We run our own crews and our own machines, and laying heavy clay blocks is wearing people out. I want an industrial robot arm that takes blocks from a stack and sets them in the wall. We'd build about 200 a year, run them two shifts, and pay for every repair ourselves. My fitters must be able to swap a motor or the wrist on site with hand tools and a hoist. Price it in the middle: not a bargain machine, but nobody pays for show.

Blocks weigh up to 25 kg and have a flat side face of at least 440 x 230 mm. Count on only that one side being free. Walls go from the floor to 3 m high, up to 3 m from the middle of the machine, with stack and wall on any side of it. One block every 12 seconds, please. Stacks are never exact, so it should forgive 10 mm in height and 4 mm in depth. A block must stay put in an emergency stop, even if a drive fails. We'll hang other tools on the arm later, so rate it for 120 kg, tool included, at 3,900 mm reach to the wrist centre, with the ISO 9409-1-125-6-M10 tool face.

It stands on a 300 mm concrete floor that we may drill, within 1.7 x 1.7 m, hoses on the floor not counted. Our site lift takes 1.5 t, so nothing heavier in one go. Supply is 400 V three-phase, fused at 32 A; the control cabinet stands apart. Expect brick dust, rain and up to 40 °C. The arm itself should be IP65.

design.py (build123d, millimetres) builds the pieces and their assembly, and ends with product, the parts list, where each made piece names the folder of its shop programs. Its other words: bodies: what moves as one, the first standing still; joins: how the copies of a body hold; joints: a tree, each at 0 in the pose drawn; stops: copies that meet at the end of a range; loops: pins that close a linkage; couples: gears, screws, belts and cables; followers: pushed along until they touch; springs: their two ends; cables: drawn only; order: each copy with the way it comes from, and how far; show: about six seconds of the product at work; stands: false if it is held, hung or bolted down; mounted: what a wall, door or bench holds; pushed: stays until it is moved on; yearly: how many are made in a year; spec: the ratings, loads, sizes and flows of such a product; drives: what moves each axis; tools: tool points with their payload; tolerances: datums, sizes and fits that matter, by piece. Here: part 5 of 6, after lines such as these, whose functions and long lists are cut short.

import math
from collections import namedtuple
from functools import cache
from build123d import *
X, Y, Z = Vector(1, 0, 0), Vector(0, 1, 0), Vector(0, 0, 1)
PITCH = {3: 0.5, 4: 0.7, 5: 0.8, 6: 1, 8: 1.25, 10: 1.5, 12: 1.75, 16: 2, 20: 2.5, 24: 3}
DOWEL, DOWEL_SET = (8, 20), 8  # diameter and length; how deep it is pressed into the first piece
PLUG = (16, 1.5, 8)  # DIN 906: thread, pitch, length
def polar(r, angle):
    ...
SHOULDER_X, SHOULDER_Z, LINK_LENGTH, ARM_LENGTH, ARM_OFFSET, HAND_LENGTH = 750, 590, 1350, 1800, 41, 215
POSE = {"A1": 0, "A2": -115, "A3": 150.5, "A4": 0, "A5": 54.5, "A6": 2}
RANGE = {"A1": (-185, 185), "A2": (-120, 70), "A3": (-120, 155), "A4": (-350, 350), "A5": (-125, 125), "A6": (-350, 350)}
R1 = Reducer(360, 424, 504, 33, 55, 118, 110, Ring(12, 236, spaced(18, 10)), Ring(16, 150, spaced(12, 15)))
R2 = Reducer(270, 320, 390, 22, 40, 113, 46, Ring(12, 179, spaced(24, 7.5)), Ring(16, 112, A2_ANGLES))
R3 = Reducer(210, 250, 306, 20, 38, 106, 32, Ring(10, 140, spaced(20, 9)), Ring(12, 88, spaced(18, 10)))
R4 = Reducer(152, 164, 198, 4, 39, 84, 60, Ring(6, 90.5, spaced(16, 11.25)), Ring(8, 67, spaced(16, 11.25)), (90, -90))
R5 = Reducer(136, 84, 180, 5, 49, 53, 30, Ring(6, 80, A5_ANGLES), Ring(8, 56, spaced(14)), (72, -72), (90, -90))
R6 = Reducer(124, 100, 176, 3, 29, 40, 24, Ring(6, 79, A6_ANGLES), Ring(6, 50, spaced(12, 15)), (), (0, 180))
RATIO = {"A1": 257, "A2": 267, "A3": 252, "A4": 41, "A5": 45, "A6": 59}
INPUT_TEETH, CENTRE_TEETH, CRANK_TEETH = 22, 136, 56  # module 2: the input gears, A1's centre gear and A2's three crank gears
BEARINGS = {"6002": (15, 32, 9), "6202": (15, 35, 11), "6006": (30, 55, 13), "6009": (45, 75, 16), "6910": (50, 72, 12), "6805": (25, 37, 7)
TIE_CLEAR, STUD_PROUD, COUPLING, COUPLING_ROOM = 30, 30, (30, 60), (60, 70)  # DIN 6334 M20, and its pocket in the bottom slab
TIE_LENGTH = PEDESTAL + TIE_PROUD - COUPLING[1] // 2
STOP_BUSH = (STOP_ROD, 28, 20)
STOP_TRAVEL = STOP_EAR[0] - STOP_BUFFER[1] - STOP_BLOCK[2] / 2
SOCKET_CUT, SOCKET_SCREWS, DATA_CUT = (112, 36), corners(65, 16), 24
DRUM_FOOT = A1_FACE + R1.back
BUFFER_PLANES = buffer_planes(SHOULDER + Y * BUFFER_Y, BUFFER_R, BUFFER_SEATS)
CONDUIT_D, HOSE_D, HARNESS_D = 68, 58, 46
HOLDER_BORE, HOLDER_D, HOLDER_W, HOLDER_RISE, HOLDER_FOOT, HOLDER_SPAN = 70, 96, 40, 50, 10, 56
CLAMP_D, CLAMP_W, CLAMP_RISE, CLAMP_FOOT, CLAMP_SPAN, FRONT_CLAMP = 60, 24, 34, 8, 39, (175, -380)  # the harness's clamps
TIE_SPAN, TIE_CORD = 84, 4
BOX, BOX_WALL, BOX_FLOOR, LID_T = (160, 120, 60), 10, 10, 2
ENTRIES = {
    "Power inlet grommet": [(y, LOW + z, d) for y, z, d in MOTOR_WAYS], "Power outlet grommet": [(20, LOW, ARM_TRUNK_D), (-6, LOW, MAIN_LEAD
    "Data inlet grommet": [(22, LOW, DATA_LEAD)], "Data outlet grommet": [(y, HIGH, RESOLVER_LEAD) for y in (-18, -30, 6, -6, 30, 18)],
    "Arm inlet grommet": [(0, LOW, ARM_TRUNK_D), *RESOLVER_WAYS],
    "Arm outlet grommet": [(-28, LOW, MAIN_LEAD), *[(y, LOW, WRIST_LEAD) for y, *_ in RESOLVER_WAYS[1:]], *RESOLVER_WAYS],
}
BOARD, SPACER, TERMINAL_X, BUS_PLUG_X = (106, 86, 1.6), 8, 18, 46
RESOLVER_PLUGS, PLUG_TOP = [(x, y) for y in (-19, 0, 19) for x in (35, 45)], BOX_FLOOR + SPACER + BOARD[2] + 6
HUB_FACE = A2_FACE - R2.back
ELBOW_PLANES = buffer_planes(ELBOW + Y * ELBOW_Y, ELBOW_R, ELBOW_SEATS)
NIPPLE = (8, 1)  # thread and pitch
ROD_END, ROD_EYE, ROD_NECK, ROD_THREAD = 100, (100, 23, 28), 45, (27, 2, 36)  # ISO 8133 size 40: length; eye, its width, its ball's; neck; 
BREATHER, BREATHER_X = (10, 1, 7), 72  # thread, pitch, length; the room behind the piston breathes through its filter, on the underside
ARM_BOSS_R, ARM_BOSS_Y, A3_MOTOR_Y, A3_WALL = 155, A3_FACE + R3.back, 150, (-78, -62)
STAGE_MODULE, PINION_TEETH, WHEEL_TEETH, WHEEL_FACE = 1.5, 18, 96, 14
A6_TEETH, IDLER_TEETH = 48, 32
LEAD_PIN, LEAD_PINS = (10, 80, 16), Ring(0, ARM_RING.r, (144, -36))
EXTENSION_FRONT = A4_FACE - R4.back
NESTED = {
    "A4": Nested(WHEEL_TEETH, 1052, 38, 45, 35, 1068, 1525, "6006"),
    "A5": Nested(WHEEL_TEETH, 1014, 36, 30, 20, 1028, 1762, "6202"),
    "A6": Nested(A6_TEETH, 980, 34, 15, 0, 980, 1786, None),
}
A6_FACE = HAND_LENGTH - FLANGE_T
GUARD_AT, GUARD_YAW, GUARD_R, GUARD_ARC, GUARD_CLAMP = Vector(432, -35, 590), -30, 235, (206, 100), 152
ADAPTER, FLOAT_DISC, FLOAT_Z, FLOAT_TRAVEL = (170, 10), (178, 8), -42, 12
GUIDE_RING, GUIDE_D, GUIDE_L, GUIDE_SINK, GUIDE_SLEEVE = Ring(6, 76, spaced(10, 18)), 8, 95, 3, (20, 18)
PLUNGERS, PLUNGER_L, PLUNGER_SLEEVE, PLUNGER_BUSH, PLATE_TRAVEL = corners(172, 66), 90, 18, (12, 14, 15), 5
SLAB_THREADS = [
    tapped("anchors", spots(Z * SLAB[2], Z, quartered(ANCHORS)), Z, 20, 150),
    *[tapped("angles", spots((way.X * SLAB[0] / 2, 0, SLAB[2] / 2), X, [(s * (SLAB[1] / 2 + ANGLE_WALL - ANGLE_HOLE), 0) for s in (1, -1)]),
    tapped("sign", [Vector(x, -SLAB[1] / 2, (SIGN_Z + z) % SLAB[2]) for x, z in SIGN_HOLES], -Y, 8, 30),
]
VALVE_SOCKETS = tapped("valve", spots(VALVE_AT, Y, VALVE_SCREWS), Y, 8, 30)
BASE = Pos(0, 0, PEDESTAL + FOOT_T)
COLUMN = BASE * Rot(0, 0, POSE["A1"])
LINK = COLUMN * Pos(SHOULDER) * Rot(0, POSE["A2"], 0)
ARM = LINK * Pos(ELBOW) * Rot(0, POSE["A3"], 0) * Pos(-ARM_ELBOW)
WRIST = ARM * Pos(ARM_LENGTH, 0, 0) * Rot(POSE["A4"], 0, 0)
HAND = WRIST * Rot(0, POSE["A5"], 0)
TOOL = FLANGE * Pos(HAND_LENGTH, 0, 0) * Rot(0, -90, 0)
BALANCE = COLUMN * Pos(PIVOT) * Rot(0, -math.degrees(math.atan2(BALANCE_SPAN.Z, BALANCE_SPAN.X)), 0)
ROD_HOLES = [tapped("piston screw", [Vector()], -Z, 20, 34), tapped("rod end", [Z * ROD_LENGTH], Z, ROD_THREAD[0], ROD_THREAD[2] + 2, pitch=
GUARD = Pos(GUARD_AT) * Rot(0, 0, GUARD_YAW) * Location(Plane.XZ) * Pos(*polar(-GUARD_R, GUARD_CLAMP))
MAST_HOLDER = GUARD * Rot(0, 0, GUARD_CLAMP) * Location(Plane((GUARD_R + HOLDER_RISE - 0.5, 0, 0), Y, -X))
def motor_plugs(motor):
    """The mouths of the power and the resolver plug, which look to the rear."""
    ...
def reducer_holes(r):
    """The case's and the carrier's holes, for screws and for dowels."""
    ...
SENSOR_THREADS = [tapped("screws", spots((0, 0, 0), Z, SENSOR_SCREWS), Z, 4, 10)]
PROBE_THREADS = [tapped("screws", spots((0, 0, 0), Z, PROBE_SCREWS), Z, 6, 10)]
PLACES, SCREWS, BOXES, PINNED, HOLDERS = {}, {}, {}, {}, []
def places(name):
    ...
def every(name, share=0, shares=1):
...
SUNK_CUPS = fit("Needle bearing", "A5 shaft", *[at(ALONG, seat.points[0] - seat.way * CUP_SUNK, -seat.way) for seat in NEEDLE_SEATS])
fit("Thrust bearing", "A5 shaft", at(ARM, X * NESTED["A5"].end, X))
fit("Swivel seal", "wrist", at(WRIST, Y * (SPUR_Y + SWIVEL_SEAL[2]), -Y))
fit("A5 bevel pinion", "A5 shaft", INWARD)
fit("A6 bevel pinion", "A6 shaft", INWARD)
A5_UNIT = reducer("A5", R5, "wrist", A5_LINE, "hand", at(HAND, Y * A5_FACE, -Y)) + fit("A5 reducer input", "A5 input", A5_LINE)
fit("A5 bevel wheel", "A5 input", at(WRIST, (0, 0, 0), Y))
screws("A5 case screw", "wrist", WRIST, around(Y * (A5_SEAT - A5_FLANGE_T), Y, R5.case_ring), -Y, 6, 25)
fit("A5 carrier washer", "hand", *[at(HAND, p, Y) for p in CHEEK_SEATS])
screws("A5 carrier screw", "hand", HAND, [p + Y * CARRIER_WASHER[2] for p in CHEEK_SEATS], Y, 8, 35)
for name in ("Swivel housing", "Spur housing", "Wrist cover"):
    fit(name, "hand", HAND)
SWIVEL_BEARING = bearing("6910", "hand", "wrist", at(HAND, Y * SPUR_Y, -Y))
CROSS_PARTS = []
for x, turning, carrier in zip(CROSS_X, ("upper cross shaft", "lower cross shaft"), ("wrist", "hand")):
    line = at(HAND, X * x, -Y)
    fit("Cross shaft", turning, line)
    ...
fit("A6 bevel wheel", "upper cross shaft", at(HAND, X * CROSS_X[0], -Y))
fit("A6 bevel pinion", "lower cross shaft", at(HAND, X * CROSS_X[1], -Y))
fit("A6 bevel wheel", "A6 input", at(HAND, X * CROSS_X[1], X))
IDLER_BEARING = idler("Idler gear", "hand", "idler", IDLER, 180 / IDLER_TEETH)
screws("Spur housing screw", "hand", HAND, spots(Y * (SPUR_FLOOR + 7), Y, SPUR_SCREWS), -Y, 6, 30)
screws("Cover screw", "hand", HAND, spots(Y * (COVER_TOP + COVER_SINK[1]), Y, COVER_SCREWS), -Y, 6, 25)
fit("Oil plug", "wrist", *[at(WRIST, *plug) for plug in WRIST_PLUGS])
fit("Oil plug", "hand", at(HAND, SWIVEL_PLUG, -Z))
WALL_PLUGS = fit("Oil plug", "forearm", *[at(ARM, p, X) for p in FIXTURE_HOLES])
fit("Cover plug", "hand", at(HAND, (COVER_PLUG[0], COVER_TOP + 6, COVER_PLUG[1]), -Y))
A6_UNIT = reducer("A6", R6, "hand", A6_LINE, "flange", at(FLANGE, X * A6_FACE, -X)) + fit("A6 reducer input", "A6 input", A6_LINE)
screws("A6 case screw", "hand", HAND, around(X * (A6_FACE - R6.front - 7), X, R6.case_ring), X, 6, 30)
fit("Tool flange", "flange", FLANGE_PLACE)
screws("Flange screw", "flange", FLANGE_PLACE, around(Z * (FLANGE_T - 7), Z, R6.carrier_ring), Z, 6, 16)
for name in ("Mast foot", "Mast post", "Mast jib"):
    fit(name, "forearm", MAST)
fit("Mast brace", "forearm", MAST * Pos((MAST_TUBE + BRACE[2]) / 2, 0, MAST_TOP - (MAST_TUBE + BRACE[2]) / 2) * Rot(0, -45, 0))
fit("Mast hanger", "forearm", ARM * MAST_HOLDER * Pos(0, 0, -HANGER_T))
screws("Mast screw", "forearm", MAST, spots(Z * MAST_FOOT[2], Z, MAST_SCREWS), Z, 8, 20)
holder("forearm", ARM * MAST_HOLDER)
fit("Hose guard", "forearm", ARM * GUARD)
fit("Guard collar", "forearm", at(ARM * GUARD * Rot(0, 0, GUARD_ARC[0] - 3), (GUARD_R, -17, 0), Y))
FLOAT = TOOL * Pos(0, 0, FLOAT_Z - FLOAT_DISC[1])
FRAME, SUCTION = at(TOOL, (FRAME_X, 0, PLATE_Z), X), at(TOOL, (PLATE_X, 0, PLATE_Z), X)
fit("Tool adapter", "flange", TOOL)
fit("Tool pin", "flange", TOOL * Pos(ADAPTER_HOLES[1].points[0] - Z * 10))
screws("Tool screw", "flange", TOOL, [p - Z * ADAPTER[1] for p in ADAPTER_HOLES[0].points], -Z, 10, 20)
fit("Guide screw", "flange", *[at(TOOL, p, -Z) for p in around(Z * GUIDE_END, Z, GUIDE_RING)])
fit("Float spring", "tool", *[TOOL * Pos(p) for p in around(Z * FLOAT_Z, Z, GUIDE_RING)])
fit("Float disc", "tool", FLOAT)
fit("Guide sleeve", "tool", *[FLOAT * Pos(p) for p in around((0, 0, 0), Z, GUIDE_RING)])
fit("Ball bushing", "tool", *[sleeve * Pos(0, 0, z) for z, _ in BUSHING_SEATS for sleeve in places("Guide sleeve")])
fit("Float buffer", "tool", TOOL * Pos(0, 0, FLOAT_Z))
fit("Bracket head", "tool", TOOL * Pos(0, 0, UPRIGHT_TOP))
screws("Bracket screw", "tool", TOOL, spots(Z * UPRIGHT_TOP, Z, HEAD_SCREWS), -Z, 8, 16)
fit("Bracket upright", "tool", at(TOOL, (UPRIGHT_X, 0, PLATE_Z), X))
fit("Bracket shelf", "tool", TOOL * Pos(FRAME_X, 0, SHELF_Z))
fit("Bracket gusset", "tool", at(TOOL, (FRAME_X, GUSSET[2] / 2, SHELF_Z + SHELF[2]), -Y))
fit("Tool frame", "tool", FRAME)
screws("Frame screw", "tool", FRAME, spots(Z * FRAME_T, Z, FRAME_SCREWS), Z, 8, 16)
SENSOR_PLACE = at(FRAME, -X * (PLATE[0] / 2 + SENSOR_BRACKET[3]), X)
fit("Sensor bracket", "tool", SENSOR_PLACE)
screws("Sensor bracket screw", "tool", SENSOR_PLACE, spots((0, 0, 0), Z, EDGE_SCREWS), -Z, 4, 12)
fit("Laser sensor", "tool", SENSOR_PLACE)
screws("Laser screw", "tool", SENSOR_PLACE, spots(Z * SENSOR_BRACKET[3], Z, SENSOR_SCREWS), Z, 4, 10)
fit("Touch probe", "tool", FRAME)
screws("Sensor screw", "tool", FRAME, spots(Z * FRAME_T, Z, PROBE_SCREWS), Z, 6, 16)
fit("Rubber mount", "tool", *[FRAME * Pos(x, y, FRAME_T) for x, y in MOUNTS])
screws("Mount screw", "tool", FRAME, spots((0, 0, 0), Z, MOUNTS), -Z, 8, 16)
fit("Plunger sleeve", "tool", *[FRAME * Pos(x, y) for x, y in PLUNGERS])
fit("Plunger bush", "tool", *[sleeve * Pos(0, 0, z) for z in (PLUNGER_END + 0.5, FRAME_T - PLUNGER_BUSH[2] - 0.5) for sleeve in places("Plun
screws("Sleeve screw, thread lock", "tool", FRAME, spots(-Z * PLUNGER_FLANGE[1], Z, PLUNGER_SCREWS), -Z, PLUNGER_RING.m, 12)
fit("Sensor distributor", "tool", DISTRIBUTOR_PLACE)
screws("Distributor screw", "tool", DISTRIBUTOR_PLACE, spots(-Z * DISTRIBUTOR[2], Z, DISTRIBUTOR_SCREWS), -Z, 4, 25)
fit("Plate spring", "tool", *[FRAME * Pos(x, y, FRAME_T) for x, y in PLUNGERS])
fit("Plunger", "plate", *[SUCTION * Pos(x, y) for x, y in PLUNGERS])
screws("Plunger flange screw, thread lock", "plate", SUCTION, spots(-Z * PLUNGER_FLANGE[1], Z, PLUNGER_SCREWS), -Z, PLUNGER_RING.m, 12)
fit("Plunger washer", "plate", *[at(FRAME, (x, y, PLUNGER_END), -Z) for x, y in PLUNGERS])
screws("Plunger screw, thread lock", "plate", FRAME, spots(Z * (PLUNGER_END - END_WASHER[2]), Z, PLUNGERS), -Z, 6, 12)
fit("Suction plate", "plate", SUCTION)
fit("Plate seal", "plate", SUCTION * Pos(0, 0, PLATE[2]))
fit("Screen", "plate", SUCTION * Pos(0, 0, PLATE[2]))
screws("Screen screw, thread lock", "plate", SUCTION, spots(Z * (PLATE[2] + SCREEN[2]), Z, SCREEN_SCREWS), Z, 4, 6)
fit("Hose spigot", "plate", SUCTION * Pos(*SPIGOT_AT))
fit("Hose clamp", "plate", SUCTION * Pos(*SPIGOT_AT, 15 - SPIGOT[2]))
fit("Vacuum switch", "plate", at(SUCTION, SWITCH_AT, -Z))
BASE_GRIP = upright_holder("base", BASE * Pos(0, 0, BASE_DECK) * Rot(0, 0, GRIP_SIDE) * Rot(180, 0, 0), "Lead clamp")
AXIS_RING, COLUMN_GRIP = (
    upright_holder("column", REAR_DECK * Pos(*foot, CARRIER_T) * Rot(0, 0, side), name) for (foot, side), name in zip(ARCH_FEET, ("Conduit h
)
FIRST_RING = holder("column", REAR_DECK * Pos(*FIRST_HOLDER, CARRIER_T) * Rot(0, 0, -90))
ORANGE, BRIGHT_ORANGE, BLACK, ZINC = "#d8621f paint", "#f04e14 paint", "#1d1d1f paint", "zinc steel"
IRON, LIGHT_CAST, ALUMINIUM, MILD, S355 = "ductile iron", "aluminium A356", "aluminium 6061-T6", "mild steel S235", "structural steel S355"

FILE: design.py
TOUGH, C45 = "alloy steel 42CrMo4", "steel C45"
PIECES = {}


def threads(groups):
    return [{"male": False, "d": h.d, "pitch": h.pitch, "from": p, "to": p - h.way * h.depth} for h in groups if h.kind == "tap" for p in h.points]


def stud(m, start, end, male=True, pitch=None):
    return [{"male": male, "d": m, "pitch": pitch or PITCH[m], "from": Z * start, "to": Z * end}]


def made(material, finish, *names, holes=()):
    for name in names:
        PIECES[name] = {"folder": name.lower().replace(" ", "_"), "material": material, "finish": finish, **({"threads": threads(holes)} if holes else {})}


def bought(name, what, material=None, finish=None, grams=None, **more):
    given = {"material": material, "finish": finish, "grams": grams}
    PIECES[name] = {"bought": what, **{word: value for word, value in given.items() if value}, **more}


made(IRON, BLACK, "Base")
made(IRON, ORANGE, "Column", "Link arm", "Forearm", "Gear case", "Arm extension", "Wrist body")
made(LIGHT_CAST, ORANGE, "Swivel housing", "Spur housing", "Wrist cover")
made(MILD, BLACK, "Corner angle", "Foot plate", "Connector hood", "Hood floor", "Front carrier", "Rear carrier", "Arm carrier", "Cable bracket", "Harness plate", "Pivot cap")
made(MILD, BLACK, "Mast foot", "Mast post", "Mast jib", "Mast brace", "Mast hanger")
made(MILD, BRIGHT_ORANGE, "Bracket head", "Bracket upright", "Bracket shelf", "Bracket gusset")
made(MILD, ZINC, "Float disc")
made(S355, BLACK, "Cylinder eye", "Cylinder barrel", "Barrel collar", "Cylinder head", "Manifold")
made(IRON, "blackened steel", "Rod guide", "Piston")
made("hardened shaft steel", "chrome", "Piston rod", holes=ROD_HOLES)
made("hardened shaft steel", "chrome", *[f"{axis} shaft" for axis in NESTED])
made(C45, "blackened steel", "Trailing stop", "Bearing sleeve")
made(TOUGH, "blackened steel", "Idler pin")
made(TOUGH, "chrome", "Stop rod", "Plunger")
made(C45, ZINC, "Tool flange", "Tool adapter", "Guide sleeve", "Plunger sleeve")
made(TOUGH, "steel", "Pivot pin", "Rod pin", "Cross shaft", "Spur gear", "Idler gear", "A6 stage idler", "Long shaft", *[f"{axis} wheel" for axis in NESTED])
made("case-hardening steel 16MnCr5", "steel", *[f"{axis} pinion" for axis in NESTED])
made(ALUMINIUM, BLACK, "Wiring box", "Box lid")
made(ALUMINIUM, "aluminium", "Tool frame", "Suction plate", "Hose spigot", "Steady sleeve")
made("aluminium 5052-H32", "white paint", "Sign panel")
made("stainless steel 304", "stainless steel", "Screen", "Sensor bracket")
made("stainless spring steel 301", "stainless steel", "Float spring", "Plate spring")
made("foam", "black foam", "Plate seal", "Lid gasket")
made("FR4", "green plastic", "Resolver board")

for name, (m, length) in SCREWS.items():  # class 12.9 on the reducers and the counterbalance, 8.8 elsewhere
    bought(name, f"ISO4762 M{m}x{length}")
for name in ("A1 case screw", "A2 case screw", "A3 carrier screw", "A3 case screw", "A4 case screw", "A4 carrier screw", "A5 case screw", "A5 carrier screw", "Cover screw"):
    PIECES[name]["finish"] = ORANGE  # the arm is painted over its screws
PIECES["Extension screw"]["finish"] = ZINC
STANDARD = {
    "Anchor rod": "ROD M20x200", "Tie nut": "ISO4032 M20", "Anchor nut": "ISO4032 M20", "Anchor washer": "ISO7089 M20",
    "Base washer": "ISO7089 M24", "Base bolt": "ISO4017 M24x60", "Socket nut": "ISO4032 M4", "Earth nut": "ISO4032 M8", "Hood floor nut": "ISO4032 M6",
    "Keeper screw, thread lock": "ISO4026 M10x40", "Tool pin": "ground dowel pin 10 x 20 with a diamond head",
}
for name, what in STANDARD.items():
    bought(name, what, finish=ZINC)
bought("Dowel", "hardened dowel pin ISO 8734 {} x {}".format(*DOWEL), "bearing steel 100Cr6", "steel")
bought("Wrist guide pin", "hardened dowel pin ISO 8734 {} x {}".format(*LEAD_PIN), "bearing steel 100Cr6", "steel")

MOTOR_UNITS = {
    "Main": ("AC servo motor 400 V 5.4 kW at 3000 rpm, 36 N m at standstill, 90 N m peak, 4500 rpm at most, with resolver and 24 V holding brake 60 N m", (17000, 8000, 2600, 250)),
    "Wrist": ("AC servo motor 400 V 2.6 kW at 4500 rpm, 8 N m at standstill, 15 N m peak, 7000 rpm at most, with resolver and 24 V holding brake 13 N m", (6300, 2400, 700, 200)),
}
for kind, (what, masses) in MOTOR_UNITS.items():
    for part, finish, grams in zip(("stator", "rotor", "brake", "resolver"), ("#2b2b2d paint", "steel", "blackened steel", "copper"), masses):
        bought(f"{kind} motor {part}", what, "steel", finish, grams)
# Each reducer: sizes, name, and the grams of case, carrier, input and one main bearing.
REDUCER_UNITS = {
    "A1": (R1, "hollow cycloidal reducer 257:1, 7000 N m, with main bearings and seal", (44000, 60000, 1100, 2600)),
    "A2": (R2, "cycloidal reducer 267:1, 9000 N m, with main bearings and seal", (20000, 40000, 1200, 2000)),
    "A3": (R3, "cycloidal reducer 252:1, 5000 N m, with main bearings and seal", (11500, 24000, 1400, 1500)),
    "A4": (R4, "hollow cycloidal reducer 41:1, 1300 N m, with cross roller bearing and seals", (5800, 8000, 700)),
    "A5": (R5, "flat cycloidal reducer 45:1, 1300 N m, with cross roller bearing and seals", (4300, 4200, 280)),
    "A6": (R6, "flat cycloidal reducer 59:1, 650 N m, with cross roller bearing and seals", (3300, 1900, 130)),
}
for axis, (r, what, masses) in REDUCER_UNITS.items():
    bought(f"{axis} reducer case", what, "steel", ORANGE, masses[0], threads=threads(reducer_holes(r)[0]))
    bought(f"{axis} reducer carrier", what, "steel", BLACK if r is R1 else ORANGE, masses[1], threads=threads(reducer_holes(r)[1]))
    bought(f"{axis} reducer input" if axis in NESTED else f"{axis} input gear", what, "steel", "steel", masses[2])
    if axis not in NESTED:
        bought(f"{axis} main bearing", what, "steel", "chrome", masses[3])
        bought(f"{axis} lip seal", what, "rubber NBR", "black rubber", 60)
for name, grams in (("A1 centre gear", 7500), ("A1 centre bearing", 500), ("A2 crank", 1000)):
    bought(name, REDUCER_UNITS[name[:2]][1], "steel", "steel", grams)
for (number, size), grams in zip(BEARINGS.items(), (30, 45, 115, 245, 130, 22, 26)):
    for race, share in (("outer", 0.7), ("inner", 0.3)):
        bought(f"Bearing {number} {race}", "sealed ball bearing {}-2RS, {} x {} x {}".format(number, *size), "steel", "steel", grams * share)
for name, size in (("A1 O-ring", "419 x 3"), ("A2 O-ring", "315 x 3"), ("A3 O-ring", "245 x 3"), ("Main motor O-ring", "126 x 2"), ("Wrist motor O-ring", "76 x 2"), ("Cylinder O-ring", "59 x 3, 90 Shore"), ("Piston O-ring", "34 x 2.5, 90 Shore")):
    bought(name, f"O-ring NBR {size}", "rubber NBR", "black rubber")
# The bevels come as lapped pairs, their hubs ground at fitting to the marked mounting distance.
for part, large, small in (("pinion", 270, 70), ("wheel", 240, 70)):
    bought(f"A5 bevel {part}", f"case-hardened bevel {part}, module 2, 32 teeth", "steel", "steel", large)
    bought(f"A6 bevel {part}", f"case-hardened bevel {part}, module 2, 20 teeth", "steel", "steel", small)

for name, sockets in (("Bottom slab", [*SLAB_THREADS, VALVE_SOCKETS]), ("Slab", SLAB_THREADS)):
    what = f"precast concrete ballast slab 1360 x 1320 x 240 with {len(threads(sockets))} threaded sockets"
    bought(name, what, "concrete", "#8d8c86 paint", 1025000, threads=threads(sockets))
bought("Floor stud", "bonded anchor stud M20 x 240, class 8.8, with its injection mortar", "steel", ZINC, threads=stud(20, STUD_PROUD, 0))
bought("Coupling nut", "coupling nut DIN 6334 M20 x 60, class 10", "steel", ZINC, threads=stud(20, 0, COUPLING[1], False))
bought("Tie rod", f"threaded rod DIN 976 M20 x {TIE_LENGTH}, class 8.8", "steel", ZINC, threads=stud(20, 0, -TIE_LENGTH))
bought("Plate washer", "square plate washer M20, 60 x 60 x 5", "steel", ZINC)
bought("Vacuum valve", "3/2 vacuum valve DN 40 with check valve, 24 V 20 W, open to the pump without current", "aluminium", "grey paint", 4200)
bought("Earth washer", "serrated lock washer DIN 6798 A 8.4", "steel", ZINC)
bought("Lid washer", "serrated lock washer DIN 6798 A 4.3", "steel", ZINC)
bought("Box seal washer", "bonded seal washer M6", "steel", ZINC)
bought("A5 carrier washer", "hardened washer 8.4 x 16 x 1.6, 300 HV", "steel", ORANGE)
bought("End washer", "large washer ISO 7093 M6", "steel", "steel")
bought("Plunger washer", "large washer ISO 7093 M6", "steel", ZINC)
bought("Shaft circlip", "circlip DIN 471 15 x 1", "spring steel", "blackened steel", flexible=True)
bought("Bore circlip", "circlip DIN 472 32 x 1.2", "spring steel", "blackened steel", flexible=True)
bought("Pivot washer", "large washer ISO 7093 M20", "steel", ZINC)
bought("Sign spacer", "spacer sleeve 8.4 x 12 x 6", "steel", ZINC)
bought("A1 buffer", "polyurethane ring buffer 25 x 48 x 22", "TPU", "black rubber")
for name in ("A2 buffer", "A3 buffer"):
    bought(name, "polyurethane stop buffer 34 x 52 x 26, with a steel screw sleeve", "TPU", "white plastic")
bought("Float buffer", "rubber buffer 50 x 20, M6 stud", "rubber NR", "black rubber", 60, threads=stud(6, 0, -FLOAT_DISC[1]))
bought("Rubber mount", "rubber mount 30 x 35, one M8 socket", "rubber NR", "black rubber", 45, threads=stud(8, 0, 12, male=False))
bought("Motor socket", "keyed heavy-duty bulkhead socket, size 24B, 690 V, three 70 A and three 16 A motor modules, sealed back shell and six-way gland, IP65", "aluminium", "grey paint", 720)
bought("Data socket", "keyed 17-pin panel socket M24, 24 V 3 A, sealed back shell and gland, IP65", "brass", "chrome", 70, threads=stud(DATA_CUT, 0, 14, pitch=1.5))
bought("Data socket nut", "lock nut M24 x 1.5", "brass", "chrome", 12, threads=stud(DATA_CUT, 0, 5, male=False, pitch=1.5))
bought("Hood grommet", "rubber grommet 70 x 80", "rubber EPDM", "black rubber")
bought("Harness grommet", "rubber grommet 50 x 58", "rubber EPDM", "black rubber")
bought("Oil plug", "taper screw plug DIN 906 M16 x 1.5, with thread sealant", "steel", ORANGE, 11, threads=stud(PLUG[0], 0, -PLUG[2], pitch=PLUG[1]))
bought("Cover plug", "magnetic screw plug DIN 908 M16 x 1.5 with sealing ring", "steel", ORANGE, 30, threads=stud(PLUG[0], 0, -12, pitch=PLUG[1]))
bought("Grease nipple", "grease nipple DIN 71412 A M8 x 1", "brass", "brass", 5, threads=stud(NIPPLE[0], 0, -5.5, pitch=NIPPLE[1]))
bought("Harness clamp", "hinged conduit clamp with snap clip and steel screw sleeve, size 48", "PA6", "black plastic", 45)
bought("Conduit holder", "hinged conduit clamp with snap clip and steel screw sleeves, size 70", "PA6", "black plastic", 190)
bought("End holder", "hinged conduit end clamp with nose and steel screw sleeves, size 70", "PA6", "black plastic", 220)
bought("Lead clamp", "hinged conduit end clamp with steel screw sleeves, size 70, and a split nine-way rubber strain relief insert", "PA6", "black plastic", 260)
bought("Conduit clip", "band clip 86 x 7", "stainless steel", "stainless steel", flexible=True)
bought("Spacer", "hexagon spacer M3 x 8, male and female", "brass", "brass", 2, threads=stud(3, 0, -5) + stud(3, SPACER, 1.5, male=False))
bought("Terminal block", "strip of 11 miniature terminals on its plate, 2.5 mm2, 690 V 24 A", "PA6", "grey plastic", 110)
for name, ways in ENTRIES.items():
    bought(name, "split rubber cable entry with strain relief, for cables of " + ", ".join(str(d) for *_, d in ways), "rubber EPDM", "black rubber")
bought("Pivot bush", "bronze plain bearing 50 E6 x 58 x 80, with grease grooves", "phosphor bronze", "bronze")
for name, size in (("Stop bush", STOP_BUSH), ("Plunger bush", PLUNGER_BUSH)):
    bought(name, "PTFE-lined wrapped plain bush ISO 3547, {} x {} x {}".format(*size), "steel", "steel")
bought("Accumulator", "diaphragm accumulator 3.5 l, 330 bar, with port seal", "steel", BLACK, 11500, threads=stud(22, 0, -14, pitch=1.5))
bought("Pressure gauge", "pressure gauge 63, 0 to 400 bar, rear stem with port seal", "stainless steel", "stainless steel", 230, threads=stud(12, 0, -12, pitch=1.5))
bought("Filling valve", "hydraulic filling valve M16 x 1.5 with port seal and burst disc, 300 bar", "steel", "blackened steel", 70, threads=stud(16, 0, -12, pitch=1.5))
bought("Breather", "filter breather M10 x 1 with a water-repellent membrane, IP67, and thread sealant", "stainless steel", "stainless steel", 15, threads=stud(BREATHER[0], 0, -BREATHER[2], pitch=BREATHER[1]))
bought("Rod seal", "rod seal 35 x 45 x 8 with back-up ring, 400 bar", "rubber NBR", "black rubber")
bought("Rod wiper", "rod wiper 35 x 43 x 5", "rubber NBR", "black rubber")
bought("Piston seal", "piston seal 60.3 x 49.3 x 4.2, polyurethane slide ring on an NBR energiser, 400 bar", "TPU", "black rubber")
bought("Guide band", "PTFE-bronze guide strip 5.6 x 1.5", "PTFE", "bronze", flexible=True)
bought("Pinion seal", "radial lip seal FKM 25 x 35 x 7", "rubber FKM", "black rubber")
bought("Swivel seal", "axial lip seal 55 x 82 x 5", "rubber NBR", "black rubber")
bought("Tube seal", "radial lip seal 110 x 130 x 12", "rubber NBR", "black rubber")
bought("Input seal", "radial lip seal 30 x 52 x 8", "rubber NBR", "black rubber")
bought("Bellows", "rod bellows 35 x 60, 100 to 510 long, with a vent sieve and a band clip on its rod cuff", "rubber NBR", "black rubber")
bought("Bellows clip", "band clip 56 x 7", "stainless steel", "stainless steel", flexible=True)
STUD_END = ROD_THREAD[2] - 1
bought("Rod end", "clamping rod end ISO 8133 size 40, M27 x 2, maintenance-free, 80 kN", "steel", "blackened steel", 2000, threads=stud(ROD_THREAD[0], -ROD_END, STUD_END + 2 - ROD_END, False, ROD_THREAD[1]))
bought("Rod stud", "threaded stud M27 x 2 x 70, class 10.9, thread lock", "steel", "blackened steel", threads=stud(ROD_THREAD[0], -STUD_END, STUD_END, pitch=ROD_THREAD[1]))
bought("Rod spacer", "spacer ring 40.5 x 48 x 12", "steel", "blackened steel")
bought("Small key", "parallel key DIN 6885 5 x 5 x 12", "steel", "steel")
bought("Large key", "parallel key DIN 6885 8 x 5 x 16", "steel", "steel")
bought("Steady O-ring", "O-ring NBR 46 x 2", "rubber NBR", "black rubber")
bought("Needle bearing", "drawn cup needle bearing HK 1512", "steel", "steel", 11)
bought("Thrust bearing", "needle thrust bearing AXK 1528 with two LS washers and a shim, 15 x 28 x 8", "steel", "steel", 24)
bought("Ball bushing", "linear ball bearing LM8UU, 8 x 15 x 24", "steel", "steel", 15)
bought("Hose guard", "wire coil hose guard 70 x 5", "spring steel", "blackened steel", 530)
bought("Guard collar", "split clamp ring, size 70", "PA6", "black plastic", 95)
bought("Guide screw", "hardened and ground guide bolt 8 x 95, M6, head 17", "steel", "steel", 48, threads=stud(6, -GUIDE_L, -GUIDE_L - 6.5))
bought("Sensor distributor", "passive sensor distributor, three M12 sockets and one 8-pin M12 plug, 24 V 2 A, IP67", "PA6", "black plastic", 80)
bought("Laser sensor", "laser distance sensor 24 V 2 W", "PC", "black plastic", 180, threads=threads(SENSOR_THREADS))
bought("Touch probe", "plunger height probe 24 V 1 W", "aluminium", "aluminium", 420, threads=threads(PROBE_THREADS))
bought("Hose clamp", "bolt hose clamp 56 to 62 with cuff", "stainless steel", "stainless steel", 110)
bought("Vacuum switch", "vacuum switch 24 V 1 W, M10 x 1 with port seal", "stainless steel", "stainless steel", 90, threads=stud(10, 0, -7, pitch=1))

# ---------------------------------------------------------------- Joints and drives


def point(frame, *where):
    return (frame * Pos(Vector(*where))).position


def toward(frame, *way):
    return (point(frame, Vector(*way)) - frame.position).normalized()


def hinge(name, on, moves, frame, way):
    joint = {"name": name, "type": "hinge", "on": on, "moves": moves, "at": frame.position, "axis": toward(frame, way)}
    return {**joint, "range": [end - POSE[name] for end in RANGE[name]]} if name in RANGE else joint


def spindle(body, on, piece, copy=0):
    return hinge(body, on, body, places(piece)[copy], Z)


def geared(follows, drive, ratio, follower, driver, unit=False):
    return {"follows": follows, "drive": drive, "ratio": ratio, "between": [follower, driver], **({"unit": True} if unit else {})}


FORE, DOWN_HAND, STROKE, ARM_UP, TO_BLOCK = toward(ARM, X), toward(HAND, X), toward(BALANCE, X), toward(ARM, Z), toward(TOOL, X)
JOINTS = [
    hinge("A1", "base", "column", BASE * Pos(0, 0, DRUM_FOOT), Z),
    hinge("A2", "column", "link arm", LINK * Pos(0, HUB_FACE), Y),
    hinge("A3", "link arm", "forearm", LINK * Pos(LINK_LENGTH, ARM_BOSS_Y), Y),
    hinge("A4", "forearm", "wrist", ARM * Pos(EXTENSION_FRONT, 0), X),
    hinge("A5", "wrist", "hand", WRIST, Y),
    hinge("A6", "hand", "flange", HAND * Pos(A6_FACE, 0), X),
    {"name": "float", "type": "slide", "on": "flange", "moves": "tool", "at": FLOAT.position, "axis": toward(TOOL, Z), "range": [0, FLOAT_TRAVEL]},
    {"name": "plate", "type": "slide", "on": "tool", "moves": "plate", "at": FRAME.position, "axis": -TO_BLOCK, "range": [0, PLATE_TRAVEL]},
    {"name": "trailing stop", "type": "slide", "on": "base", "moves": "trailing stop", "at": STOP.position, "axis": Y, "range": [-STOP_TRAVEL, STOP_TRAVEL]},
    hinge("balancer swing", "column", "cylinder", BALANCE, Y),
    {"name": "balancer stroke", "type": "slide", "on": "cylinder", "moves": "piston", "at": GUIDE.position, "axis": STROKE},
    *[spindle(f"{axis} rotor", on, "Main motor rotor", k) for k, (axis, on) in enumerate((("A1", "column"), ("A2", "column"), ("A3", "forearm")))],
    *[spindle(f"{axis} rotor", "forearm", f"{axis} pinion") for axis in NESTED],
    *[spindle(f"{axis} shaft", "forearm", f"{axis} wheel") for axis in NESTED],
    spindle("A5 input", "wrist", "A5 reducer input"),
    spindle("upper cross shaft", "hand", "Spur gear"),
    spindle("idler", "hand", "Idler gear"),
    spindle("lower cross shaft", "hand", "Spur gear", 1),
    spindle("A6 input", "hand", "A6 reducer input"),
    spindle("A6 idler", "forearm", "A6 stage idler"),
    spindle("A1 centre", "column", "A1 centre gear"),
    *[spindle(f"A2 crank {k + 1}", "column", "A2 crank", k) for k in range(3)],
]
# Each train is given for its own axis alone. In the wrist, A4 also turns the trains of A5 and A6, and A5 that of A6, which the
# controller takes out
COUPLES = [
    geared("A1 centre", "A1", -RATIO["A1"] * INPUT_TEETH / CENTRE_TEETH, "A1 centre gear-1", "A1 reducer carrier-1", True),
    geared("A1 rotor", "A1 centre", -CENTRE_TEETH / INPUT_TEETH, "A1 input gear-1", "A1 centre gear-1", True),
    *[geared(f"A2 crank {k}", "A2", -RATIO["A2"] * INPUT_TEETH / CRANK_TEETH, f"A2 crank-{k}", "A2 reducer case-1", True) for k in (1, 2, 3)],
    geared("A2 rotor", "A2 crank 1", -CRANK_TEETH / INPUT_TEETH, "A2 input gear-1", "A2 crank-1", True),
    geared("A3 rotor", "A3", RATIO["A3"], "A3 input gear-1", "A3 reducer carrier-1", True),
    geared("A4 shaft", "A4", -RATIO["A4"], "A4 reducer input-1", "A4 reducer carrier-1", True),
    *[geared(f"{axis} input", axis, RATIO[axis], f"{axis} reducer input-1", f"{axis} reducer carrier-1", True) for axis in ("A5", "A6")],
    geared("A5 shaft", "A5 input", -1, "A5 bevel pinion-1", "A5 bevel wheel-1"),
    geared("lower cross shaft", "A6 input", 1, "A6 bevel pinion-2", "A6 bevel wheel-2"),
    geared("idler", "lower cross shaft", -1, "Idler gear-1", "Spur gear-2"),
    geared("upper cross shaft", "idler", -1, "Spur gear-1", "Idler gear-1"),
    geared("A6 shaft", "upper cross shaft", 1, "A6 bevel pinion-1", "A6 bevel wheel-1"),
    *[geared(f"{axis} rotor", f"{axis} shaft", -WHEEL_TEETH / PINION_TEETH, f"{axis} pinion-1", f"{axis} wheel-1") for axis in ("A4", "A5")],
    geared("A6 idler", "A6 shaft", -A6_TEETH / IDLER_TEETH, "A6 stage idler-1", "A6 wheel-1"),
    geared("A6 rotor", "A6 idler", -IDLER_TEETH / PINION_TEETH, "A6 pinion-1", "A6 stage idler-1"),
]
# Rated and peak torque at the joint in N m, and degrees a second. With the counterbalance, A2 holds 5,000 N m at most.
RATINGS = {"A1": (7000, 14000, 105), "A2": (8100, 17500, 101), "A3": (5000, 10000, 107), "A4": (1300, 2600, 179), "A5": (1300, 2600, 172), "A6": (650, 1300, 219)}
COUPLED = {"A5": {"with": "A4"}, "A6": {"with": "A5"}}  # the A6 motor turns with A4 as well
DRIVES = [
    {"joint": axis, "by": [MOTORS[axis][0], MOTORS[axis][-1]], "rated": rated, "peak": peak, "speed": speed, "brake": True, **COUPLED.get(axis, {})}
    for axis, (rated, peak, speed) in RATINGS.items()
]

# ---------------------------------------------------------------- Joins

(UPPER_INNER, UPPER_OUTER, UPPER_KEYS), (LOWER_INNER, LOWER_OUTER, LOWER_KEYS) = CROSS_PARTS
# Each ball bearing, with the pieces that hold its outer and its inner ring.
SEATED = [
    *[(REAR_BEARING[axis], "Forearm-1", f"{axis} pinion-1") for axis in NESTED],
    (STAGE_BEARING, "A6 stage idler-1", "Idler pin-1"),
    (A4_BEARING, "Gear case-1", "A4 shaft-1"), (A5_REAR_BEARING, "A4 wheel-1", "A5 shaft-1"), (A6_REAR_BEARING, "A5 wheel-1", "A6 shaft-1"),
    (A5_FRONT_BEARING, "Bearing sleeve-1", "A5 shaft-1"), (SWIVEL_BEARING, "Spur housing-1", "Wrist body-1"), (IDLER_BEARING, "Idler gear-1", "Idler pin-2"),
    (UPPER_INNER, "Wrist body-1", "Cross shaft-1"), (UPPER_OUTER, "Spur housing-1", "Cross shaft-1"),
    (LOWER_INNER, "Spur housing-1", "Cross shaft-2"), (LOWER_OUTER, "Spur housing-1", "Cross shaft-2"),
]
# Gears are keyed as well, and go on warm, up to a shoulder. Both rings of a bearing are lightly pressed, k5 and M6.
PRESSED = [
    *[pair for rings, *holders in SEATED for pair in zip(rings, holders)],
    ("A1 buffer-1", "Stop rod-1"), ("A1 buffer-2", "Stop rod-1"), *[(bush, "Trailing stop-1") for bush in every("Stop bush")],
    ("Pivot pin-1", "Column-1"), ("Rod wiper-1", "Rod guide-1"), ("Bellows-1", "Rod guide-1"),
    ("Pivot bush-1", "Cylinder eye-1"), ("Rod seal-1", "Rod guide-1"), ("Input seal-1", "Forearm-1"), ("Tube seal-1", "Column-1"),
    *[(f"A{k} input gear-1", f"Main motor rotor-{k}") for k in (1, 2, 3)],
    *[(pin, piece) for piece, pins in PINNED.items() for pin in pins], *[(pin, "Forearm-1") for pin in every("Wrist guide pin")],
    *[(ring, "Forearm-1") for ring in every("Steady O-ring") + every("Pinion seal")], ("Swivel seal-1", "Wrist body-1"),
    *[(ring, f"Steady sleeve-{k + 1}") for k in range(3) for ring in every("Steady O-ring", k, 3)],
    *[(cup, "Gear case-1") for cup in PINION_CUPS], ("Bearing sleeve-1", "Wrist body-1"),
    *[(f"{axis} wheel-1", f"{axis} shaft-1") for axis in NESTED],
    *[(cup, "A5 shaft-1") for cup in A6_CUP + SUNK_CUPS], ("A4 shaft-1", "A4 reducer input-1"), ("A5 bevel pinion-1", "A5 shaft-1"), ("A5 bevel wheel-1", "A5 reducer input-1"),
    ("A6 bevel pinion-1", "A6 shaft-1"), ("A6 bevel wheel-1", "Cross shaft-1"), ("A6 bevel pinion-2", "Cross shaft-2"), ("A6 bevel wheel-2", "A6 reducer input-1"),
    ("Spur gear-1", "Cross shaft-1"), ("Spur gear-2", "Cross shaft-2"), ("Idler pin-1", "Forearm-1"), ("Idler pin-2", "Spur housing-1"),
    ("Tool pin-1", "Tool adapter-1"), *[(sleeve, "Float disc-1") for sleeve in every("Guide sleeve")], *zip(every("Plunger bush"), 2 * every("Plunger sleeve")),
]
WELDED = [  # TIG on the aluminium spigot, MAG on steel; the barrel is welded through to the eye and into the head's bevel, under an 8 mm fillet; the rest are fillets
    ("Hose spigot-1", "Suction plate-1"),
    ("Cylinder barrel-1", "Cylinder eye-1"), ("Barrel collar-1", "Cylinder barrel-1"), ("Cylinder barrel-1", "Cylinder head-1"), ("Manifold-1", "Cylinder head-1"),
    ("Mast post-1", "Mast foot-1"), ("Mast jib-1", "Mast post-1"), ("Mast brace-1", "Mast post-1"), ("Mast brace-1", "Mast jib-1"), ("Mast hanger-1", "Mast jib-1"),
    ("Bracket upright-1", "Bracket head-1"), ("Bracket shelf-1", "Bracket upright-1"),
    ("Bracket gusset-1", "Bracket shelf-1"), ("Bracket gusset-1", "Bracket upright-1"),
]
CLAMPED = [
    ("Bellows clip-1", "Bellows-1"), ("Conduit holder-5", "Hose guard-1"), ("Guard collar-1", "Hose guard-1"), ("Conduit clip-1", "End holder-1"),
    *zip(every("Hose clamp"), ("Vacuum valve-1", "Vacuum valve-1", "Hose spigot-1")),
]
GLUED = [  # bearings, bushings and the stop's rod with retaining compound, which sets when they have found their line
    ("Plate seal-1", "Suction plate-1"), *zip(every("Bearing 6806 inner"), every("Long shaft")), *zip(every("Ball bushing"), 2 * every("Guide sleeve")),
    *zip(every("Bearing 6806 outer"), every("Steady sleeve")), ("Stop rod-1", "Base-1"),
]
JOINS = [[*pair, kind] for kind, pairs in (("press", PRESSED), ("weld", WELDED), ("clamp", CLAMPED), ("glue", GLUED)) for pair in pairs]

# ---------------------------------------------------------------- Order of assembly


def put(what, way=None, travel=80):
    """One step: a list of copies, a copy, a group, or all copies of a piece."""
    names = every(what) if isinstance(what, str) and what in PLACES else [what] if isinstance(what, str) else what
    return {"put": names, **({} if way is None else {"from": way, "travel": travel})}

def from_the_side(name, lift, axis):
    """Screws that come in beside a neck, one by one, and then go along their holes."""
    outward = [(p.position - axis) - FORE * (p.position - axis).dot(FORE) for p in places(name)]
    return [{"put": [copy], "path": [FORE * lift, out.normalized() * 200]} for copy, out in zip(every(name), outward)]


def group(name, *steps):
    return {"group": name, "steps": list(steps)}


def main_drive(k, way, travel):
    axis = f"A{k}"
    return [
        group(f"{axis} drive", put(MOTORS[axis]), put(f"Main motor O-ring-{k}", -way), put(f"{axis} input gear", -way)),
        put(f"@{axis} drive", way, travel), put(every("Main motor screw", k - 1, 3), way),
    ]


def pinion_steps(axis):
    return [group(f"{axis} pinion set", put(f"{axis} pinion"), put(REAR_BEARING[axis], -FORE)), put(f"@{axis} pinion set", FORE, 100)]


def shaft_line(k):
    axis = f"A{k + 3}"
    return [
        group(f"{axis} steady", put(f"Steady sleeve-{k}"), put(STEADY_BEARING[axis], -FORE), *[put(ring, -FORE) for ring in every("Steady O-ring", k - 1, 3)[::-1]]),
        group(f"{axis} shafting", put(f"Long shaft-{k}"), put(f"@{axis} steady", -FORE, 550)), put(f"@{axis} shafting", -FORE, 1150),
    ]


def idler_steps(k, name, rings, way):
    return [group(f"idler {k}", put(name), put(rings, -way), put(f"Bore circlip-{k}", -way)), put(f"@idler {k}", way)]


def wrist_drive(k):
    axis = f"A{k + 3}"
    return [group(f"{axis} drive", put(MOTORS[axis]), put(f"Wrist motor O-ring-{k}", FORE)), put(f"@{axis} drive", -FORE), put(every("Wrist motor screw", k - 1, 3), -FORE)]


def box_steps(k, insert, up):
    share = [every(name, k, 3) for name in ("Wiring box", "Box seal washer", "Box screw", "Spacer", "Board screw", "Lid gasket", "Box lid", "Lid washer", "Lid screw")]
    return [put(names, up) for names in (*share[:4], insert, share[4], *list(ENTRIES)[2 * k : 2 * k + 2], *share[5:])]


def sleeve_steps(k):
    rear, front = every("Plunger bush")[k - 1 :: len(PLUNGERS)]
    return [group(f"sleeve {k}", put(f"Plunger sleeve-{k}"), put(rear, -TO_BLOCK), put(front, TO_BLOCK)), put(f"@sleeve {k}", -TO_BLOCK, 110)]


def clamp_steps(k, up, side=None):
    return [put(f"Harness clamp-{k}", side or up, 200), put(f"Harness clamp screw-{k}", up)]


def holder_steps(k, up, side=None):
    ring, its_screws = HOLDERS[k]
    return [put(ring, side or up), put(its_screws, up)]


def upright_steps(k, ring, up):
    """A holder goes on its cable bracket on the bench; these follow the six holders along the arm."""
    return [
        group(f"upright {k}", put(f"Cable bracket-{k}"), *holder_steps(5 + k, toward(ring, Z))),
        put(f"@upright {k}", up, 200), put(every("Cable bracket screw, thread lock", k - 1, 3), up),
    ]


HOOD_OUT, LINK_DOWN, MOUTH_OUT, BALANCE_UP = toward(HOOD, -Z), toward(LINK, -X), toward(MOUTH_PLACE, Z), toward(BALANCE, Z)
SENSOR_OUT = toward(SENSOR_PLACE, -Z)
# Flat joints of the gear rooms take flange sealant, and the wrist's trains run in fluid grease. Laying the cables, filling with oil
# and charging the counterbalance have no steps here; weldments are coated before anything is fitted to them
ORDER = [
    put("Floor stud"), put("Coupling nut", Z), put("Bottom slab", Z), *[put(slab, Z) for slab in every("Slab")], put("Tie rod", Z, TIE_LENGTH),
    put("Plate washer", Z), put("Tie nut", Z), put("Vacuum valve", Y), put("Valve screw", Y), put("Hose clamp-1", -X), put("Hose clamp-2", X),
    *[put(every(name, k, 4), way) for k, way in enumerate((-X, X, X, -X)) for name in ("Corner angle", "Angle screw")],
    *[put(name, -Y) for name in ("Sign spacer", "Sign panel", "Sign screw")],
    *[put(name, Z, 200) for name in ("Anchor rod", "Foot plate", "Anchor washer", "Anchor nut")],
    group("slider", put("Trailing stop"), *[put(bush, Y) for bush in every("Stop bush")]),
    group("foot", put("Base"), put("@slider", Z), put("A1 buffer", Z), put("Stop rod", Y, 300), put("Earth screw-1", Z)),
    group("A1 gear", put(A1_UNIT), put("A1 O-ring", Z, 150)),
    group(
        "turret", put("Column"), put("Pivot pin", -Y), put("Pivot washer", Y), put("Pivot screw", Y), put("Tube seal", -Z, 150),
        put("@A1 gear", -Z, 150), put("A1 case screw", -Z), put("@foot", -Z), put("A1 carrier screw", -Z, 260), *upright_steps(1, BASE_GRIP, -Z),
    ),
    put("@turret", Z), put("Base washer", Z), put("Base bolt", Z), put(every("Oil plug")[:4], Z), put("Earth screw-2", Z),
    group(
        "hood", put("Connector hood"), put("Motor socket", HOOD_OUT), put("Socket screw", HOOD_OUT), put("Socket nut", -HOOD_OUT), put("Data socket", HOOD_OUT),
        put("Data socket nut", -HOOD_OUT), put("Earth washer-1", -HOOD_OUT), put("Earth stud", -HOOD_OUT),
        *[put(copy, HOOD_OUT) for copy in ("Earth washer-2", "Earth nut-1", "Earth washer-3", "Earth nut-2", "Hood grommet")], put("Hood floor", -Z),
        *[step for k, way in ((1, Y), (2, -Y)) for step in (put(f"Hood floor screw-{k}", way), put(f"Hood floor nut-{k}", -way, 12))],
    ),
    put("@hood", -X, 120), put(every("Hood screw", 0, 2), Y), put(every("Hood screw", 1, 2), -Y),
    put("A2 buffer", -Y), *[put(screw, plane.z_dir, 40) for screw, plane in zip(every("Buffer screw"), BUFFER_PLANES)],
    put("Front carrier", -Y, 200), put("Rear carrier", -X, 350), put("Carrier screw", Z, 30),
    *upright_steps(2, AXIS_RING, Z), *upright_steps(3, COLUMN_GRIP, Z), *holder_steps(9, Z, -X),
    *box_steps(0, "Terminal block-1", Z), *box_steps(1, "Resolver board", Z), put("Earth screw-3", X, 30), put("Earth screw-4", -X, 30),
    group("A2 gear", put(A2_UNIT), put("A2 O-ring", -Y)),
    group("harness entry", put("Harness plate"), put("Harness grommet", MOUTH_OUT)),
    group(
        "link", put("Link arm"), put("@A2 gear", Y, 100), put("A2 case screw", Y), put("Oil plug-5", LINK_DOWN), put("Oil plug-6", toward(LINK, Z)),
        put("A3 buffer", Y), *[put(screw, toward(LINK, plane.z_dir), 40) for screw, plane in zip(every("Buffer screw", 1, 2), ELBOW_PLANES)],
        put("@harness entry", MOUTH_OUT, 300), put("Harness plate screw, thread lock", MOUTH_OUT, 300), put("Earth screw-5", MOUTH_OUT, 300),
        *holder_steps(2, -Y), *holder_steps(3, -Y),
    ),
    put("@link", -Y), put("A2 carrier screw", Y, 170), *main_drive(1, Z, 400), *main_drive(2, Y, 250),
    group("guide", put("Rod guide"), put("Rod seal", -STROKE), put("Cylinder O-ring", -STROKE), put("Rod wiper", STROKE)),
    group("sealed piston", put("Piston"), put("Piston O-ring", STROKE), put("Piston seal", -STROKE), {"put": every("Guide band"), "in_place": "wound"}),
    group("plunger", put("Piston rod"), put("@guide", -STROKE, 520), put("@sealed piston", -STROKE), put("Piston screw", -STROKE)),
    group(
        "counterbalance", put("Cylinder barrel"), put("Cylinder eye", -STROKE), put("Barrel collar", STROKE, 500), put("Cylinder head", STROKE), put("Manifold", BALANCE_UP),
        put("Pivot bush", -Y, 100), put("@plunger", STROKE, 520), put("Rod guide screw", STROKE), put("Bellows", STROKE, 200),
        {"put": ["Bellows clip-1"], "in_place": "opened"}, put("Rod stud", STROKE), put("Rod end", STROKE), put("Grease nipple", BALANCE_UP),
        put("Accumulator", -STROKE), put("Pressure gauge", -Y), put("Filling valve", BALANCE_UP), put("Breather", -BALANCE_UP),
    ),
    {**put("@counterbalance", -Y, 350), "turn": {"at": BALANCE.position, "axis": Y, "angle": 9}},  # onto its pivot, then up into the fork
    put("Pivot cap", -Y), put("Pivot cap screw", -Y), put("Rod spacer", toward(LINK, -1, 0, 0.4), 110), put("Rod pin", -Y, 200), put("Keeper screw, thread lock", toward(LINK, Z), 50),
    *clamp_steps(1, Z, -Y), *holder_steps(0, Z, -Y), *holder_steps(1, Z),
    group("A3 gear", put(A3_UNIT), put("A3 O-ring", Y)),
    group(
        "elbow", put("Forearm"), put("Input seal", -Y, 100), put("@A3 gear", -Y, 100), put("A3 case screw", -Y), put("Oil plug-7", ARM_UP),
        *[put(copies, FORE) for copies in (WALL_PLUGS, PINNED["Forearm-1"], "Wrist guide pin", "Pinion seal", "Idler pin-1")],
        *[step for axis in NESTED for step in pinion_steps(axis)],
        *idler_steps(1, "A6 stage idler", STAGE_BEARING, FORE), put("Shaft circlip-1", FORE),
    ),
    put("@elbow", Y), put("A3 carrier screw", -Y, 200), *clamp_steps(2, -Y, toward(LINK, 0.5, -1, 0)),
    group("A6 line", put("A6 shaft"), put(SHAFT_KEYS["A6"][1], Y), put("A6 bevel pinion-1", FORE)),
    group(
        "A5 line", put("A5 shaft"), put(SUNK_CUPS[0], FORE), put(SUNK_CUPS[1], -FORE), put(A6_CUP, FORE),
        put(A5_FRONT_BEARING, FORE), put(SHAFT_KEYS["A5"][1], Y), put("A5 bevel pinion", FORE),
        put("Thrust bearing", FORE), put("Bearing sleeve", -FORE, 750), put("@A6 line", FORE, 820),
    ),
    group("upper shaft", put("Cross shaft-1"), put(UPPER_INNER, Y), put(UPPER_KEYS[0], DOWN_HAND), put("A6 bevel wheel-1", Y)),
    group("lower shaft", put("Cross shaft-2"), put(LOWER_INNER, Y), put(LOWER_KEYS[0], DOWN_HAND), put("A6 bevel pinion-2", Y)),
    group("A5 gear", put(A5_UNIT), put("A5 bevel wheel", -Y)),
    group("A6 gear", put(A6_UNIT), put("A6 bevel wheel-2", -DOWN_HAND)),
    group("spur case", put("Spur housing"), put(SWIVEL_BEARING, Y), put("Idler pin-2", -Y), put("@lower shaft", Y), put(LOWER_OUTER, -Y)),
    group("A4 line", put("A4 shaft"), put(SHAFT_KEYS["A4"][1], Y)),
    group("case", put("Gear case"), put(A4_BEARING, FORE), put(PINION_CUPS, FORE), put("Oil plug-8", -ARM_UP)),
    group("neck", put("Wrist body"), put("@upper shaft", Y, 170), put("@A5 line", -FORE, 230), put("Swivel seal", -Y), put("Oil plug-9", FORE), put("Oil plug-10", -ARM_UP)),
    group(
        "wrist", put("Arm extension"), put(A4_UNIT, FORE), put("A4 case screw", FORE), put(PINNED["A4 reducer case-1"], FORE), put("@A4 line", -FORE, 450),
        put("@neck", FORE, 620), *from_the_side("A4 carrier screw", 40, WRIST.position),
        put("@A5 gear", Y), put("A5 case screw", -Y), put(PINNED["A5 reducer case-1"], -Y),
        put("Swivel housing", Y, 180), put("A5 carrier washer", Y), put("A5 carrier screw", Y), put(PINNED["A5 reducer carrier-1"], Y),
        put("@spur case", -Y), put("Spur housing screw", -Y), put(UPPER_OUTER, -Y), put([UPPER_KEYS[1], LOWER_KEYS[1]], DOWN_HAND, 10),
        put("Spur gear", -Y), *idler_steps(2, "Idler gear", IDLER_BEARING, -Y), put(every("Shaft circlip")[1:], -Y),
        put("Wrist cover", -Y), put("Cover screw", -Y), put("Cover plug", -Y), put("Oil plug-11", toward(HAND, -Z), 30),
        put("@A6 gear", DOWN_HAND), put("A6 case screw", DOWN_HAND), put("Tool flange", DOWN_HAND), put("Flange screw", DOWN_HAND),
        put(PINNED["A6 reducer carrier-1"], DOWN_HAND), put("@case", -FORE, 160),
        put(SHAFT_KEYS["A4"][0], Y, 10), put("A4 wheel", -FORE, 130), put(A5_REAR_BEARING, -FORE, 100),
        put(SHAFT_KEYS["A5"][0], Y, 10), put("A5 wheel", -FORE), put(A6_REAR_BEARING, -FORE),
        put(SHAFT_KEYS["A6"][0], Y, 10), put("A6 wheel", -FORE), put("End washer", -FORE), put("End screw, thread lock", -FORE),
    ),
    *shaft_line(3), *shaft_line(1), *shaft_line(2), put("@wrist", FORE, 150), *from_the_side("Extension screw", 180, WRIST.position),
    *main_drive(3, Y, 300), *wrist_drive(3), *wrist_drive(1), *wrist_drive(2),
    put("Arm carrier", ARM_UP), put("Arm carrier screw, thread lock", ARM_UP), *holder_steps(4, ARM_UP), *box_steps(2, "Terminal block-2", ARM_UP),
    put("Conduit clip", FORE, 40), *clamp_steps(3, ARM_UP), put("Earth screw-6", ARM_UP), put("Earth screw-7", FORE),
    group(
        "mast", put("Mast foot"), put("Mast post", ARM_UP), put("Mast jib", ARM_UP), put("Mast brace", FORE - ARM_UP), put("Mast hanger", FORE),
        *holder_steps(5, toward(ARM * MAST_HOLDER, Z)),
        {"put": ["Hose guard-1"], "in_place": "threaded"},  # it is laid into the opened holder
        put("Guard collar", toward(places("Guard collar")[0], Z), 40),
    ),
    put("@mast", ARM_UP), put("Mast screw", ARM_UP),
    group("bracket", put("Bracket upright"), put("Bracket head", Z), put("Bracket shelf", TO_BLOCK), put("Bracket gusset", TO_BLOCK)),
    group("float", put("Float disc"), put("Guide sleeve", -Z), put(every("Ball bushing", 0, 2), -Z), put(every("Ball bushing", 1, 2), Z), put("Float buffer", Z), put("Float spring", Z)),
    group("adapter", put("Tool adapter"), put("Tool pin", Z)),
    put("@adapter", -Z), put("Tool screw", -Z), put("@float", -Z), put("Guide screw", -Z, 110), put("@bracket", -Z), put("Bracket screw", -Z, 280),
    group("sensor", put("Sensor bracket"), put("Laser sensor", SENSOR_OUT), put("Laser screw", -SENSOR_OUT)),
    group(
        "frame", put("Tool frame"), put("Sensor distributor", -TO_BLOCK), put("Distributor screw", -TO_BLOCK), put("Touch probe", -TO_BLOCK), put("Sensor screw", TO_BLOCK),
        put("Rubber mount", TO_BLOCK), put("Mount screw", -TO_BLOCK), put("@sensor", SENSOR_OUT), put("Sensor bracket screw", SENSOR_OUT),
    ),
    put("@frame", TO_BLOCK, 160), put("Frame screw", TO_BLOCK),
    group(
        "sucker", put("Suction plate"), put("Hose spigot", -TO_BLOCK), put("Vacuum switch", -TO_BLOCK), put("Plunger", -TO_BLOCK), put("Plunger flange screw, thread lock", -TO_BLOCK, 110),
        put("Screen", TO_BLOCK), put("Screen screw, thread lock", TO_BLOCK), put("Plate seal", TO_BLOCK), put("Plate spring", -TO_BLOCK, 110),
    ),
    *[step for k in range(1, 5) for step in sleeve_steps(k)], put("Sleeve screw, thread lock", -TO_BLOCK, 110),
    put("@sucker", TO_BLOCK, 160), put("Plunger washer", -TO_BLOCK), put("Plunger screw, thread lock", -TO_BLOCK), put("Hose clamp-3", -TO_BLOCK),
]

# ---------------------------------------------------------------- Cables and hoses


def via(body, frame, *stations):
    """Points of a cable's way, each with its direction, in the given frame."""
    return [[body, point(frame, where), toward(frame, way)] for where, way in stations]


def through_ring(body, ring, width=HOLDER_W, side=0, up=0):
    return via(body, ring, ((-width / 2, side, up), X), ((width / 2, side, up), X))


def through_ties(first, last, side=0, up=0):
    return [station for body, place in CABLE_TIES[first : last + 1] for station in via(body, place, ((0, side, up), X))]


def cable(d, *stretches, finish="black rubber"):
    return {"d": d, "finish": finish, "through": [station for stretch in stretches for station in stretch]}


def entry(kind, side, way_number, terminal=TERMINAL_X):
    """Through one way of a box's inlet to a terminal or plug, or from there through its outlet."""
    y, z, _ = ENTRIES[f"{kind} {side} grommet"][way_number]
    outside = BOX[0] / 2 + 12
    return via(*BOXES[kind], *[((x, y, z), X) for x in ((-outside, -terminal) if side == "inlet" else (terminal, outside))])


def from_board(n):
    """Up from a resolver's plug on the board, and out of the box."""
    y, z, _ = ENTRIES["Data outlet grommet"][n]
    return via(*BOXES["Data"], ((*RESOLVER_PLUGS[n], PLUG_TOP), Z), ((BOX[0] / 2 - BOX_WALL, y, z), X), ((BOX[0] / 2 + 12, y, z), X))


def plug(body, place, size, number):
    """Round the motor's rear and into one of its plugs."""
    mouth = motor_plugs(size)[number]
    return via(body, place, (mouth + Vector(90, 0, 10), Z), (mouth + Vector(45, 0, 55), -X), (mouth + Z * 10, -Z), (mouth, -Z))


def hose_way(lift):
    """The vacuum hose; with a lift, the sensor lead that is tied along it."""
    behind, ahead, tied = Pos(-lift * 0.7, 0, lift * 0.7), Pos(lift, 0, 0), (0.7 * lift, TIE_SPAN - 0.7 * lift)
    arc = [(Vector(*polar(GUARD_R, a), -1.7 * lift), polar(1, a - 90)) for a in range(GUARD_ARC[0], GUARD_ARC[1] - 3, -18)]
    return [
        *via("base", BASE * behind, ((-800, -250, -700), Z), ((-790, -260, -250), Z), ((-690, -320, 20), (1, -0.5, 0.9))),
        *via("column", COLUMN * Pos(0, lift, 0), ((-180, -425, 335), (1, -0.2, 0.4))), *through_ties(0, 1, *tied),
        *via("link arm", LINK * Pos(0, lift, 0), ((-85, -570, 50), (1, 0.15, -1.2)), ((120, -515, -45), X)), *through_ties(2, 4, *tied),
        *via("link arm", LINK * ahead, ((1125, -480, -105), (0.1, 0.6, -1))),
        *via("forearm", ARM * ahead, ((375, -300, 45), (0.6, 0.7, -0.6)), ((470, -175, -85), (0.5, 0.6, -0.6))),
        *via("forearm", ARM * ahead, ((590, 10, -165), (0.4, 1, 0)), ((640, 170, -40), (0, 0.4, 1)), ((590, 180, 150), (-0.5, -0.2, 1))),
        *via("forearm", ARM * GUARD, *arc),
        *via("forearm", ahead, ((1095, -165, 2740), (0.2, 0, -1)), ((1100, -160, 2330), (-0.08, 0, -1))),
        *via("tool", Pos(lift * 0.8, 0, lift * 0.9), ((1030, -175, 1730), (-0.2, 0, -1)), ((995, -150, 1370), (0.1, 0.15, -1)), ((1215, -70, 1185), (1, 0.3, 0))),
    ]


def lead_tie(hose, lead):
    """A tie round the hose and the sensor lead, at one station of each."""
    body, centre, way = hose
    way, reach = Vector(way).normalized(), lead[1] - centre
    out = reach - way * reach.dot(way)
    place = Location(Plane(centre, way, out))
    loop = [(Vector(0, *polar((HOSE_D + TIE_CORD) / 2, angle)), (0, *polar(1, angle + 90))) for angle in (-90, 0, 180, 270)]
    return via(body, place, *loop[:2], (Z * (out.length + (TOOL_LEAD + TIE_CORD) / 2), -Y), *loop[2:])


def harness_way(up=0, side=0):
    """From the column through the link arm to the forearm, so far off the sleeve's middle.

    It is free for 700 mm across A2 and for 750 mm across A3, whose clamps are never more than 540 mm apart.
    """
    column, link = COLUMN * Pos(0, side, up), LINK * Pos(0, -up, side)
    return [
        *via("column", COLUMN * Pos(side, 0, up), ((-440, 130, 460), (0.1, -1, -0.3))), *via("column", column, ((-290, -230, 400), (1, -1, 0)), ((-60, -360, 430), (1, -0.2, 0.1))),
        *through_ring("column", COLUMN_CLAMP, CLAMP_W, side, up), *via("column", column, ((430, -385, 430), X)),
        *via("link arm", link, ((-85, -360, 110), (0.6, 0.2, -1))),
        *via("link arm", MOUTH_PLACE * Pos(-up, -side), (Z * 20, -Z), (-Z * 50, -Z)),
        *via("link arm", link, ((300, -270, 0), X), ((1100, -268, 0), X)),
        *through_ring("link arm", LINK_CLAMP, CLAMP_W, side, up),
        *via("forearm", ARM * Pos(side, -up, 0), ((5, -308, 137), (0.05, -0.15, 1))), *via("forearm", ARM * Pos(0.7 * up, -0.7 * up, -side), ((75, -270, 273), (0.75, 0.6, 0.45))),
        *through_ring("forearm", ARM_CLAMP_PLACE, CLAMP_W, side, up),
    ]
